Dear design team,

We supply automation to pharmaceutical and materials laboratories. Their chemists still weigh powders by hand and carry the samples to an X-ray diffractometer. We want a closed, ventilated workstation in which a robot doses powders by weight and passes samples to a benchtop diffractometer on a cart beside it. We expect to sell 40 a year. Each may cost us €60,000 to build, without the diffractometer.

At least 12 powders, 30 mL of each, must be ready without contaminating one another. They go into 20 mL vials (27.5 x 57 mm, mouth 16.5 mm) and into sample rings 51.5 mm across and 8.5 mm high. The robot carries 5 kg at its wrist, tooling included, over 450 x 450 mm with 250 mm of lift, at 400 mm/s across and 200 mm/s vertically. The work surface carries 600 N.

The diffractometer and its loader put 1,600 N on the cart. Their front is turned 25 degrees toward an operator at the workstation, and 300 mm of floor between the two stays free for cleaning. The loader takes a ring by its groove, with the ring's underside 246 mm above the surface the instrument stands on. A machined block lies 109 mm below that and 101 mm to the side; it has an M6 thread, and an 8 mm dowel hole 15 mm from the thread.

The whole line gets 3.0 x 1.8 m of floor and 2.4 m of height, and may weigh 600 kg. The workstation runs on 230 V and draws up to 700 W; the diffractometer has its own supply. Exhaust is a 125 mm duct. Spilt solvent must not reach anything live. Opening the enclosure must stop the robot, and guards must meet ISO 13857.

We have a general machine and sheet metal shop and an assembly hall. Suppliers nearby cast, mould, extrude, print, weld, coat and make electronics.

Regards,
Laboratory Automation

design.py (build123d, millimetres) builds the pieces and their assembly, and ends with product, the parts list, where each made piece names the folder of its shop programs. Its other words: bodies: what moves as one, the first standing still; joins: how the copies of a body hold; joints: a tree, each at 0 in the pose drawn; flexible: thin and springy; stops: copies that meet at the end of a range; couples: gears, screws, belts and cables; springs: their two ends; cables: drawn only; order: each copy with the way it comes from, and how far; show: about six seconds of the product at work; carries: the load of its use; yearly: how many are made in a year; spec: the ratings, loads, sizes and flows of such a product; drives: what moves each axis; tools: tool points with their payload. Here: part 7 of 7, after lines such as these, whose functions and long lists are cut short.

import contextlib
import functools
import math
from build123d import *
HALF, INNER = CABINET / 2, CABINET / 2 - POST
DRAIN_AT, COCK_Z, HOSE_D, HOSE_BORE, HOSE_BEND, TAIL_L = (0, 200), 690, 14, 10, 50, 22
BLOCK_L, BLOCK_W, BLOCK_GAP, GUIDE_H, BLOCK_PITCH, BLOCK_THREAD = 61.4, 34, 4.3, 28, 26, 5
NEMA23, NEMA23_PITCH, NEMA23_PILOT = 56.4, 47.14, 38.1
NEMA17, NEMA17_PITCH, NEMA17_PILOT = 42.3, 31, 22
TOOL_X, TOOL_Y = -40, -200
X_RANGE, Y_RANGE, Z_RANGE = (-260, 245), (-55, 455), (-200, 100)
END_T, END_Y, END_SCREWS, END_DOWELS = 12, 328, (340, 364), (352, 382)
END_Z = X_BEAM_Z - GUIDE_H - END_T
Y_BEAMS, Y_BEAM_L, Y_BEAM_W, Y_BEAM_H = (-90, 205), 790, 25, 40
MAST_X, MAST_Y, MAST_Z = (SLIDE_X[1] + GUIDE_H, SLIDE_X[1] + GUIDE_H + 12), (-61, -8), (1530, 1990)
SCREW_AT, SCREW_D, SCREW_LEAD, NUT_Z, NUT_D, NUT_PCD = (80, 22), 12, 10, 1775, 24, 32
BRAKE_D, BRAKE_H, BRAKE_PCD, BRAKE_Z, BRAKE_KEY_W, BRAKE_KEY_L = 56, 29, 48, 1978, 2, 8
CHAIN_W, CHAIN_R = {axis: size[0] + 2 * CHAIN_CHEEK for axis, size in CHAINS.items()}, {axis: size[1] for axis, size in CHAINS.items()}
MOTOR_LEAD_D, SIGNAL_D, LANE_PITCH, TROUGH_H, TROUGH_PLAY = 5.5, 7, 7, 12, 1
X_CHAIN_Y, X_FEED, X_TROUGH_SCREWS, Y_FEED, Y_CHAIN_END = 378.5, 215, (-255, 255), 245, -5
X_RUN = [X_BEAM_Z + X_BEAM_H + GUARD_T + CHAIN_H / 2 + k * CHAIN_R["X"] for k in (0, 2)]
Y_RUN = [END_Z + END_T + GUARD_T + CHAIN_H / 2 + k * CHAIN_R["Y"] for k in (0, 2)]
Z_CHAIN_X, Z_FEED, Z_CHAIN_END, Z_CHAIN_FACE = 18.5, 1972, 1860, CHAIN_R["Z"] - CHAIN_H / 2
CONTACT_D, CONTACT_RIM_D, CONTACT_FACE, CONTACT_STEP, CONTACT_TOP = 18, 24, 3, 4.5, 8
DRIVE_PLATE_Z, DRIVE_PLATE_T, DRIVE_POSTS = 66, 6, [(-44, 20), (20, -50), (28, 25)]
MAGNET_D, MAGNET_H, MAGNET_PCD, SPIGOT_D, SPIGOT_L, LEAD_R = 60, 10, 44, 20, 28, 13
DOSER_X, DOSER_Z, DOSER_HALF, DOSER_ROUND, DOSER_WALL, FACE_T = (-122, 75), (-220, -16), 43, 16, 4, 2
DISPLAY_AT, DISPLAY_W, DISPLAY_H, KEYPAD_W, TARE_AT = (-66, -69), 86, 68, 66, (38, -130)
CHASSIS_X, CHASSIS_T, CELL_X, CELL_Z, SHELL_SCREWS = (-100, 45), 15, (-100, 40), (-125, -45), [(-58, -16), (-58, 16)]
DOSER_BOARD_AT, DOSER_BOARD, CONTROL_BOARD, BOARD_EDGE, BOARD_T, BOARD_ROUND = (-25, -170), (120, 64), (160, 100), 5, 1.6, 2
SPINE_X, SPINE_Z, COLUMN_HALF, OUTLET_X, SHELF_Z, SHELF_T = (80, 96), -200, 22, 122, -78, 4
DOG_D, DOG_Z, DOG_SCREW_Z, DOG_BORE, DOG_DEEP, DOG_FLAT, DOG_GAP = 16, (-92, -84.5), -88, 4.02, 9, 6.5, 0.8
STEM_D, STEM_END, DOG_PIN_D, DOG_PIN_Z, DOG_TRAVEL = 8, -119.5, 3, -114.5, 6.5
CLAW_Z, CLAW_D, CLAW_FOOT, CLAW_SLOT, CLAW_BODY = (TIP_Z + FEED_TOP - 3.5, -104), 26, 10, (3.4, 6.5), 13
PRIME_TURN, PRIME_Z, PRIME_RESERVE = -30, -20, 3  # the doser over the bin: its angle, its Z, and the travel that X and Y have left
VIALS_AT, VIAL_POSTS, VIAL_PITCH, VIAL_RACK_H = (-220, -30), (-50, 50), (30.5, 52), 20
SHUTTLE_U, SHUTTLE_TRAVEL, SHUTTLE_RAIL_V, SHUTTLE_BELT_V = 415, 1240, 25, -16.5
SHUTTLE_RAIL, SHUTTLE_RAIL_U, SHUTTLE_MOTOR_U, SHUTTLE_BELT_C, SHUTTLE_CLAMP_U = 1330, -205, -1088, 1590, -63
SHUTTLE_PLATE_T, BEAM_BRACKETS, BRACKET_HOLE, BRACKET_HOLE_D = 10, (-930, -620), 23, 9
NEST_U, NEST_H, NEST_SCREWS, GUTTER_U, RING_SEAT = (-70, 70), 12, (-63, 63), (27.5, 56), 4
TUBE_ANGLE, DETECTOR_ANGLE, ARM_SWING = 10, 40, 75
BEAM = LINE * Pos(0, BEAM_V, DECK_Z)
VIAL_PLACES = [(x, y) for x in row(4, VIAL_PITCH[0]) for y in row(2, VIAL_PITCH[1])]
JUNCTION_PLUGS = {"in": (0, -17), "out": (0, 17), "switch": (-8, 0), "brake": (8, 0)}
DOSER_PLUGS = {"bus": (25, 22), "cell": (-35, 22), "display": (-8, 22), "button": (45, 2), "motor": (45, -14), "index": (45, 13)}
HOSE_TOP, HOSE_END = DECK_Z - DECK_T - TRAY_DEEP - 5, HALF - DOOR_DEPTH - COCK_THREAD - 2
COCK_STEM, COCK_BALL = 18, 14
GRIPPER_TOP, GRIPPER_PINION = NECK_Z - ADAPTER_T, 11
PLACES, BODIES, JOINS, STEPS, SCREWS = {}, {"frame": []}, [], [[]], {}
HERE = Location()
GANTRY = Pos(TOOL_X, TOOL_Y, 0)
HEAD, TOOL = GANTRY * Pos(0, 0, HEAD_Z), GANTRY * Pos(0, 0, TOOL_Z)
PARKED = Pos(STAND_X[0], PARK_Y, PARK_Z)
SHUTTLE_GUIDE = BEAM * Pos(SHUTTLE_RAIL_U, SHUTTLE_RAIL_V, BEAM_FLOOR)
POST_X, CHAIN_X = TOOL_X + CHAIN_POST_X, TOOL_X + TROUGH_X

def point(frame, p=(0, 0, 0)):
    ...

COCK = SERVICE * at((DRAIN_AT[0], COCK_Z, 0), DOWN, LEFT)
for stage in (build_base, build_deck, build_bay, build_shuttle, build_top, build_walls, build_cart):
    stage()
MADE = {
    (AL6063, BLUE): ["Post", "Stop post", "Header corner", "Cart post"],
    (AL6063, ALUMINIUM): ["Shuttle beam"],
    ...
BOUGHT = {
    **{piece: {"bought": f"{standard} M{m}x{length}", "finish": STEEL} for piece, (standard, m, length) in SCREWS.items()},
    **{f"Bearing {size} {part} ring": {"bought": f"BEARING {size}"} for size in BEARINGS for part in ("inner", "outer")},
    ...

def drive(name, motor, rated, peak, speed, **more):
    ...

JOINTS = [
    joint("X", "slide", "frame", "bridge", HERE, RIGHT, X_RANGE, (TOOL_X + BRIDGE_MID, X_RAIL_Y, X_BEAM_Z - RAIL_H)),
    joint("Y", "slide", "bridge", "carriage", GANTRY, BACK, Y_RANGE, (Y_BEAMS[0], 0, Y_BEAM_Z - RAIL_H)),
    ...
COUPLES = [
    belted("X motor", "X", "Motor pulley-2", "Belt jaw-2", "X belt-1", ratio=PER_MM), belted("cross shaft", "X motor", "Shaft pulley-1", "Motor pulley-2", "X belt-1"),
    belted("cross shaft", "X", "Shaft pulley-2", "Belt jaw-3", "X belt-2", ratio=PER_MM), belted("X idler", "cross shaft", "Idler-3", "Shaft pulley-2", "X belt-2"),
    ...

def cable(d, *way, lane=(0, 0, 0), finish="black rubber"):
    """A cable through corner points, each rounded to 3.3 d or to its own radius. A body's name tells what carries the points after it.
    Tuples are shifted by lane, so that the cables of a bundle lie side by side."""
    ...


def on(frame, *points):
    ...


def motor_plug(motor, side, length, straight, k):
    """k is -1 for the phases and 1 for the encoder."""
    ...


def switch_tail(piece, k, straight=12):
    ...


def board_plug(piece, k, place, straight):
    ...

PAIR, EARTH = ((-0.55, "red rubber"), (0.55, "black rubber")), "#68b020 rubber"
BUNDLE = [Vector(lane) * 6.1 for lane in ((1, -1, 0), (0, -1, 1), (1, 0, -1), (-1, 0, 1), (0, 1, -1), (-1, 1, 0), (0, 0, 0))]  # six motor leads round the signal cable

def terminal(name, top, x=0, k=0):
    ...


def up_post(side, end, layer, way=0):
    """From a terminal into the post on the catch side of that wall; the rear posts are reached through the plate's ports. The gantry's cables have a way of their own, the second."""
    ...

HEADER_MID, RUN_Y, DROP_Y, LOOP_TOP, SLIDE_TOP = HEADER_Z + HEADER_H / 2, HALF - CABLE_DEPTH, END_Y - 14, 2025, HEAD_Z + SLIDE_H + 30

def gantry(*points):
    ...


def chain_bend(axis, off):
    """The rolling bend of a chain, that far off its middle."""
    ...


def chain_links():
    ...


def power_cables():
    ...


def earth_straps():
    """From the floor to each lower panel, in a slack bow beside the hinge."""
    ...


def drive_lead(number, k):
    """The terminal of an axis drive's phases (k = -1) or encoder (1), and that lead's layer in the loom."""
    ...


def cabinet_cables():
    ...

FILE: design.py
def through_x_chain(end, layer, lane, x):
    """Up the right rear post as one of a round bundle, and flat through the X chain in one of its seven lanes, from -3 to 3, on to x."""
    rising, off = [*up_post("right", end, layer, 1), (RUN_Y, RUN_Y, HEADER_MID), (INNER - 25, RUN_Y, HEADER_MID)], lane * LANE_PITCH
    return [*[p if isinstance(p, Vector) else Vector(p) + BUNDLE[lane + 3] for p in rising], (X_TROUGH_SCREWS[1] + 40, X_CHAIN_Y + off, X_RUN[0]), *chain_bend("X", off), (x, X_CHAIN_Y + off, X_RUN[1])]


def through_y_chain(lane, top=X_RUN[1]):
    """Down from top, and through the Y chain in one of its five lanes, from -2 to 2."""
    off = lane * LANE_PITCH
    return [(CHAIN_X + off, DROP_Y, top), (CHAIN_X + off, DROP_Y, Y_RUN[0]), *chain_bend("Y", off), (CHAIN_X + off, TOOL_Y + 40, Y_RUN[1])]


def through_z_chain(lane):
    """From over the mast down through the Z chain in one of its three lanes, and out over the slide's top."""
    x, r = Z_CHAIN_X + lane * LANE_PITCH, CHAIN_R["Z"]
    return [*gantry((x, -r, LOOP_TOP), (x, -r, Z_FEED)), *chain_bend("Z", lane * LANE_PITCH), *gantry((x, r, SLIDE_TOP))]


def level_with(p, x=None, y=None):
    return Vector(p.X if x is None else x, p.Y if y is None else y, p.Z)


def above(p, z):
    return Vector(p.X, p.Y, z)


def motor_leads(k):
    """To the Y, Z and rotary motors: the phases (k = -1) or the encoder (1), in the lane beside them."""
    step, lane_x = (k + 1) // 2, lambda lane: CHAIN_X + lane * LANE_PITCH
    y_plug, z_plug, turn_plug = motor_plug("Y motor", NEMA23, 76, 24 - 3 * k, k), motor_plug("Z motor", NEMA17, 60, 30 - 3 * k, k), motor_plug("Rotary motor", NEMA17, 75, 33, k)
    y_lane, z_lane, turn_lane, drop = lane_x(step - 4), lane_x(step + 1), lane_x(step - 2), Vector(y_plug[1].X, DROP_Y, END_Z - 12)
    return [
        cable(MOTOR_LEAD_D, *through_x_chain(*drive_lead(1, k), step - 3, y_lane), (y_lane, DROP_Y, X_RUN[1]), (y_lane, DROP_Y, 1920), above(drop, 1870), drop, above(y_plug[1], drop.Z), *y_plug[::-1]),
        cable(MOTOR_LEAD_D, *through_x_chain(*drive_lead(2, k), step + 1, z_lane), *through_y_chain(step + 1), level_with(z_plug[1], z_lane, TOOL_Y + 40), level_with(z_plug[1], z_lane), *z_plug[::-1]),
        cable(MOTOR_LEAD_D, *through_x_chain(*drive_lead(3, k), step - 1, turn_lane), *through_y_chain(step - 2), (turn_lane, TOOL_Y + 40, LOOP_TOP), *through_z_chain(step - 1),
              above(turn_plug[1], SLIDE_TOP), *turn_plug[::-1]),
    ]


def gantry_cables():
    plug = lambda k, name, straight: board_plug("Junction board", k, JUNCTION_PLUGS[name], straight)  # on the mast, the slide and the bridge
    bridge_in, bridge_out, bridge_switch = plug(2, "in", 40), plug(2, "out", 24), plug(2, "switch", 14)
    mast_in, mast_out, mast_switch, mast_brake = plug(0, "in", 30), plug(0, "out", 25), plug(0, "switch", 14), plug(0, "brake", 18)
    slide_in, slide_out, slide_switch = plug(1, "in", 44), plug(1, "out", 36), plug(1, "switch", 42)
    y_home, z_home, index = switch_tail("Home switch", 2), switch_tail("Proximity switch", 0, 23), switch_tail("Proximity switch", 1, 40)
    beside, ahead = TOOL_X + Y_BEAMS[0] + 30, TOOL_Y + MAST_Y[0] - 9
    brake = on(GANTRY, (SCREW_AT[0] + BRAKE_D / 2, SCREW_AT[1], BRAKE_Z + 15), (mast_brake[1].X - TOOL_X + 1, SCREW_AT[1], BRAKE_Z + 15))
    return [
        *chain_links(), *motor_leads(-1), *motor_leads(1),
        cable(SIGNAL_D, *through_x_chain(terminal("Control board", "gantry"), 0, 3, CHAIN_X), level_with(bridge_in[1], CHAIN_X, X_CHAIN_Y + 3 * LANE_PITCH), *bridge_in[::-1]),
        cable(SIGNAL_D, "bridge", *bridge_out, level_with(bridge_out[1], CHAIN_X), *through_y_chain(0, bridge_out[1].Z), level_with(mast_in[1], CHAIN_X, TOOL_Y + 40), level_with(mast_in[1], CHAIN_X), mast_in[0]),
        cable(SIGNAL_D, "carriage", *mast_out, level_with(mast_out[1], y=ahead - 12), Vector(mast_out[1].X, ahead - 12, LOOP_TOP), *through_z_chain(1), above(slide_in[1], SLIDE_TOP), *slide_in[::-1]),
        cable(3, "bridge", *y_home, level_with(y_home[1], beside), Vector(beside, y_home[1].Y, 1800), Vector(beside, END_Y - 5, 1800), level_with(bridge_switch[1], beside, END_Y - 5),
              level_with(bridge_switch[1], POST_X - 34, END_Y - 5), level_with(bridge_switch[1], POST_X - 34), *bridge_switch[::-1]),
        cable(3, "carriage", *z_home, level_with(z_home[1], y=ahead), level_with(mast_switch[1], y=ahead), *mast_switch[::-1]),
        cable(3, "carriage", *brake, level_with(brake[1], y=ahead - 4), level_with(mast_brake[1], y=ahead - 4), *mast_brake[::-1]),
        cable(3, "slide", *slide_switch, above(slide_switch[1], 1625), *index[::-1]),
        cable(4, "slide", *slide_out, above(slide_out[1], 1700), *on(HEAD, (0, 0, 150), (0, 0, DRIVE_PLATE_Z + 20)), "tool", *on(HEAD, (0, 0, CONTACT_TOP))),  # twists in the spindle's bore
        *[cable(1, "tool", *on(TOOL, (11, y, SPIGOT_L + 1), (11, y, 23), (LEAD_R, y, 20), (LEAD_R, y, MAGNET_H)), finish=colour) for y, colour in PAIR],
    ]


SENSOR_LEADS = ((-0.9, "brown rubber"), (0, "black rubber"), (0.9, "blue rubber"))  # plus, signal and minus


def tool_cables():
    plug = lambda name, straight: board_plug("Doser board", 0, DOSER_PLUGS[name], straight)[::-1]
    x = lambda name: DOSER_BOARD_AT[0] + DOSER_PLUGS[name][0]
    z = lambda name: DOSER_BOARD_AT[1] + DOSER_PLUGS[name][1]
    tool, drop, notch, face = lambda *points: on(TOOL, *points), DOSER_X[1] - 12, SHELF_Z + 3.5, 10 - DOSER_HALF - FACE_T
    index = switch_tail("Proximity switch", 2, 8)
    return [
        cable(3, "tool", *tool((0, 0, SPIGOT_L - 3), (0, 0, CELL_Z[1] + 6), (0, 23, CELL_Z[1] + 6)), *plug("bus", 10.4)),
        cable(3, "tool", *tool((x("cell"), 0, CELL_Z[0]), (x("cell"), 0, z("cell"))), plug("cell", 10)[1]),
        cable(3, "tool", *tool((x("display"), face - 4, DISPLAY_AT[1] - DISPLAY_H / 2 + 6), (x("display"), face - 4, z("display"))), plug("display", 10)[1]),
        cable(2, "tool", *tool((TARE_AT[0], face + 2, TARE_AT[1]), (TARE_AT[0], 0, TARE_AT[1]), (x("button"), 0, z("button"))), plug("button", 10)[1]),
        *[cable(0.8, "tool", *[p + Vector(0, y, 0) for p in tool((OUTLET_X - 11, 0, -50), (100, 0, -50), (100, 0, notch), (drop, 0, notch), (drop, 18, notch), (drop, 18, z("motor")))],
                *[p + Vector(y, 0, 0) for p in plug("motor", 15.4)], finish=colour) for y, colour in PAIR],  # fine leads, slack across the cell
        *[cable(0.8, "tool", index[0] + Vector(0, 0, k), *[p + Vector(k, 0, k) for p in (index[1], *tool((drop + 4.2, 22, DOG_SCREW_Z)))],
                *[p + Vector(k, 0, -k) for p in (*tool((drop + 4.2, 22, z("index"))), *plug("index", 11.4))], finish=colour) for k, colour in SENSOR_LEADS],
        cable(4, *on(PARKED, (0, 0, SPIGOT_L - 3), (0, 0, GRIPPER_TOP))),
    ]


NEST = on(BEAM, (SHUTTLE_U - SHUTTLE_TRAVEL + 6, SHUTTLE_RAIL_V, 0))[0]
VIAL = Vector(VIALS_AT) + Vector(VIAL_PLACES[7])
SHOW = [
    {"move": {"Z": 70, "shuttle": -500, "tube arm": -TUBE_ANGLE + 5, "detector arm": -DETECTOR_ANGLE + 5}, "seconds": 0.6},
    {"move": {"X": X_RANGE[1] - PRIME_RESERVE, "Y": Y_RANGE[0] + PRIME_RESERVE, "turn": PRIME_TURN}, "seconds": 0.5},
    {"move": {"Z": PRIME_Z, "dose": 360}, "seconds": 0.4},  # the auger's first turn runs into the waste bin
    {"move": {"Z": 70}, "seconds": 0.3},
    {"move": {"X": NEST.X - TOOL_X - OUTLET_X, "Y": NEST.Y - TOOL_Y, "turn": 0, "shuttle": -SHUTTLE_TRAVEL}, "seconds": 0.9},
    {"move": {"Z": -52}, "seconds": 0.6},
    {"move": {"dose": 2520, "shuttle": 8 - SHUTTLE_TRAVEL}, "seconds": 0.9, "steady": True},  # 0.48 mL runs into the ring's 0.49 mL well as it creeps on
    {"move": {"Z": 70}, "seconds": 0.5},
    {"move": {"X": VIAL.X - TOOL_X + OUTLET_X, "Y": VIAL.Y - TOOL_Y, "turn": 180, "shuttle": 0}, "seconds": 1.3},  # the ring runs into the loader's fork
    {"move": {"Z": -3, "tube arm": 10, "detector arm": -20}, "seconds": 0.6},
    {"move": {"dose": 3240, "tube arm": 35, "detector arm": 5}, "seconds": 0.8, "steady": True},  # a vial is dosed, the nozzle 5 inside its mouth, while the sample before it is scanned
]

# 230 V, 3 A: inlet with switch and fuse, filter, 6 A breaker, both supplies.
#   The earth goes straight to its own stud on the electrical plate, which is bolted bare to floor and frame; straps from the floor earth all four panels of the bay.
#   Floor, aprons, spill tray, two screwed panels and two locked doors shut the bay; an open upper door leads to nothing live.
# 48 V, 10 A: motor supply, two contactors in series, and the five axis drives (6 A each), which the control board commands over CAN.
#   Drive 1: X motor 4.2 A. Drive 2: Y motor 2.8 A. Drive 3: Z motor 2.1 A. Drive 4: rotary motor 1.7 A. Drive 5: shuttle motor 2 A.
#   Each motor has two 5.5 mm chain cables: 4 x 0.5 mm2 for the phases (X motor: 4 x 0.75 mm2, 6 mm), and 6 x 0.14 mm2, screened, for its encoder.
#   They lie side by side in the chains, with the 7 mm gantry cable: 40 of 50 mm in X, 29 of 38 in Y, 18 of 25 in Z. Their bends are 9.5 to 11 diameters, the gantry cable's 7.5 to 8.5.
# 24 V, 6.5 A: logic supply, for control board, safety relay, network switch and the drives' logic, so that the encoders keep counting through a stop.
#   Control board: output for the lamp (0.35 A); inputs for the X home and both shuttle switches.
#   Its gantry cable, 12 x 0.25 mm2, passes the junction boards on the bridge (Y home), the mast (Z home, brake) and the slide (index), and ends at the tool contacts.
#   Tool contacts, tool 24 V, safe tool 24 V and RS-485: the doser board serves the weighing cell, display, tare button, the dosing motor's encoder and the dog's index switch.
#   Each tool rail has its own core, 1.25 A fuse and soft-start switch on the control board (0.2 A of inrush). Both are off while a tool is taken or left, so that the contacts meet and part dead.
# Safe 24 V, 2 A: from its own 2 A fuse on the control board through two instant contacts of the safety relay, and on in the gantry cable.
#   It alone feeds the Z brake (0.4 A) and the tool release coil (0.25 A), which the control board switches, and the safe tool rail, for the dosing motor's bridge (0.8 A at most) or the gripper (0.5 A).
# The stop button and the four door switches open the safety relay. At once, and whatever the firmware does, the safe 24 V goes: the brake shuts, its coil
#   emptied by a suppressor diode, auger and jaws stop, the tool stays on, and the drives' enable drops, so that they ramp down and hold.
#   After 0.2 s its delayed contacts open both contactors, whose mirror contacts it watches, and both safe-torque-off inputs of each drive.
#   One yellow cable, from the relay on from drive to drive, carries logic supply, enable and safe torque off.
# The diffractometer has its own mains lead, drives and radiation interlock; its network cable runs through the shuttle's beam.
CABLES = power_cables() + earth_straps() + cabinet_cables() + gantry_cables() + tool_cables()

product = {
    "name": "Chemical synthesis workstation with dosing robot and X-ray diffractometer",
    "yearly": 40,
    "pieces": {**{piece: {"folder": piece.lower().replace(" ", "_"), "material": material, "finish": finish, **({"flexible": True} if piece == "Cap spring" else {})}
                  for (material, finish), names in MADE.items() for piece in names}, **BOUGHT},
    "bodies": BODIES,
    "joins": JOINS,
    "joints": JOINTS,
    "couples": COUPLES,
    "stops": [{"joint": "claw", "at": end, "between": ["Claw pin-1", "Drive dog-1"]} for end in (0, DOG_TRAVEL)],
    "springs": [{"copy": "Claw spring-1", "from": ["feed", point(TOOL, (OUTLET_X, 0, DOG_Z[0]))], "to": ["claw", point(TOOL, (OUTLET_X, 0, CLAW_Z[1]))]}],
    "drives": [
        drive("X", "X motor", 125, 185, 400), drive("Y", "Y motor", 75, 115, 400), drive("Z", "Z motor", 200, 360, 200, brake=True),
        drive("turn", "Rotary motor", 4.5, 8.5, 120), drive("dose", "Dosing motor", 0.2, 0.4, 1200), drive("shuttle", "Shuttle motor", 20, 34, 200),
        {"joint": "grip", "by": ["Gripper-1", "Gripper pinion-1"], "rated": 40, "peak": 40, "speed": 30},
        # The goniometer's worms lock themselves
        {"joint": "tube arm", "by": ["Goniometer-1", "Tube arm-1"], "rated": 12, "peak": 20, "speed": 10, "brake": True},
        {"joint": "detector arm", "by": ["Goniometer-1", "Detector arm-1"], "rated": 12, "peak": 20, "speed": 10, "brake": True},
    ],
    "tools": [{"on": "Tool socket-1", "at": point(TOOL), "payload_kg": 5}, {"on": "Nest-1", "at": point(SHUTTLE_GUIDE, (SHUTTLE_U - SHUTTLE_RAIL_U, 0, GUIDE_H + SHUTTLE_PLATE_T + NEST_H)), "payload_kg": 0.3}],
    "carries": [{"on": ["Cart top-1"], "newtons": 1600}, {"on": ["Deck-1"], "newtons": 600}],
    "cables": CABLES,
    "order": STEPS[0],
    "show": SHOW,
    "spec": {"grams": 540000, "volts": 230, "watts": 700,
             "flows": [{"of": "water", "bar": 0.03, "in": point(HERE, (*DRAIN_AT, HOSE_TOP)), "out": point(COCK, (0, 0, 2 * COCK_STEM + 10)),
                        "open": {"drain cock": 90}, "shut": {"drain cock": 0}, "bore": HOSE_BORE - 2}]},  # the spill tray's drain
}
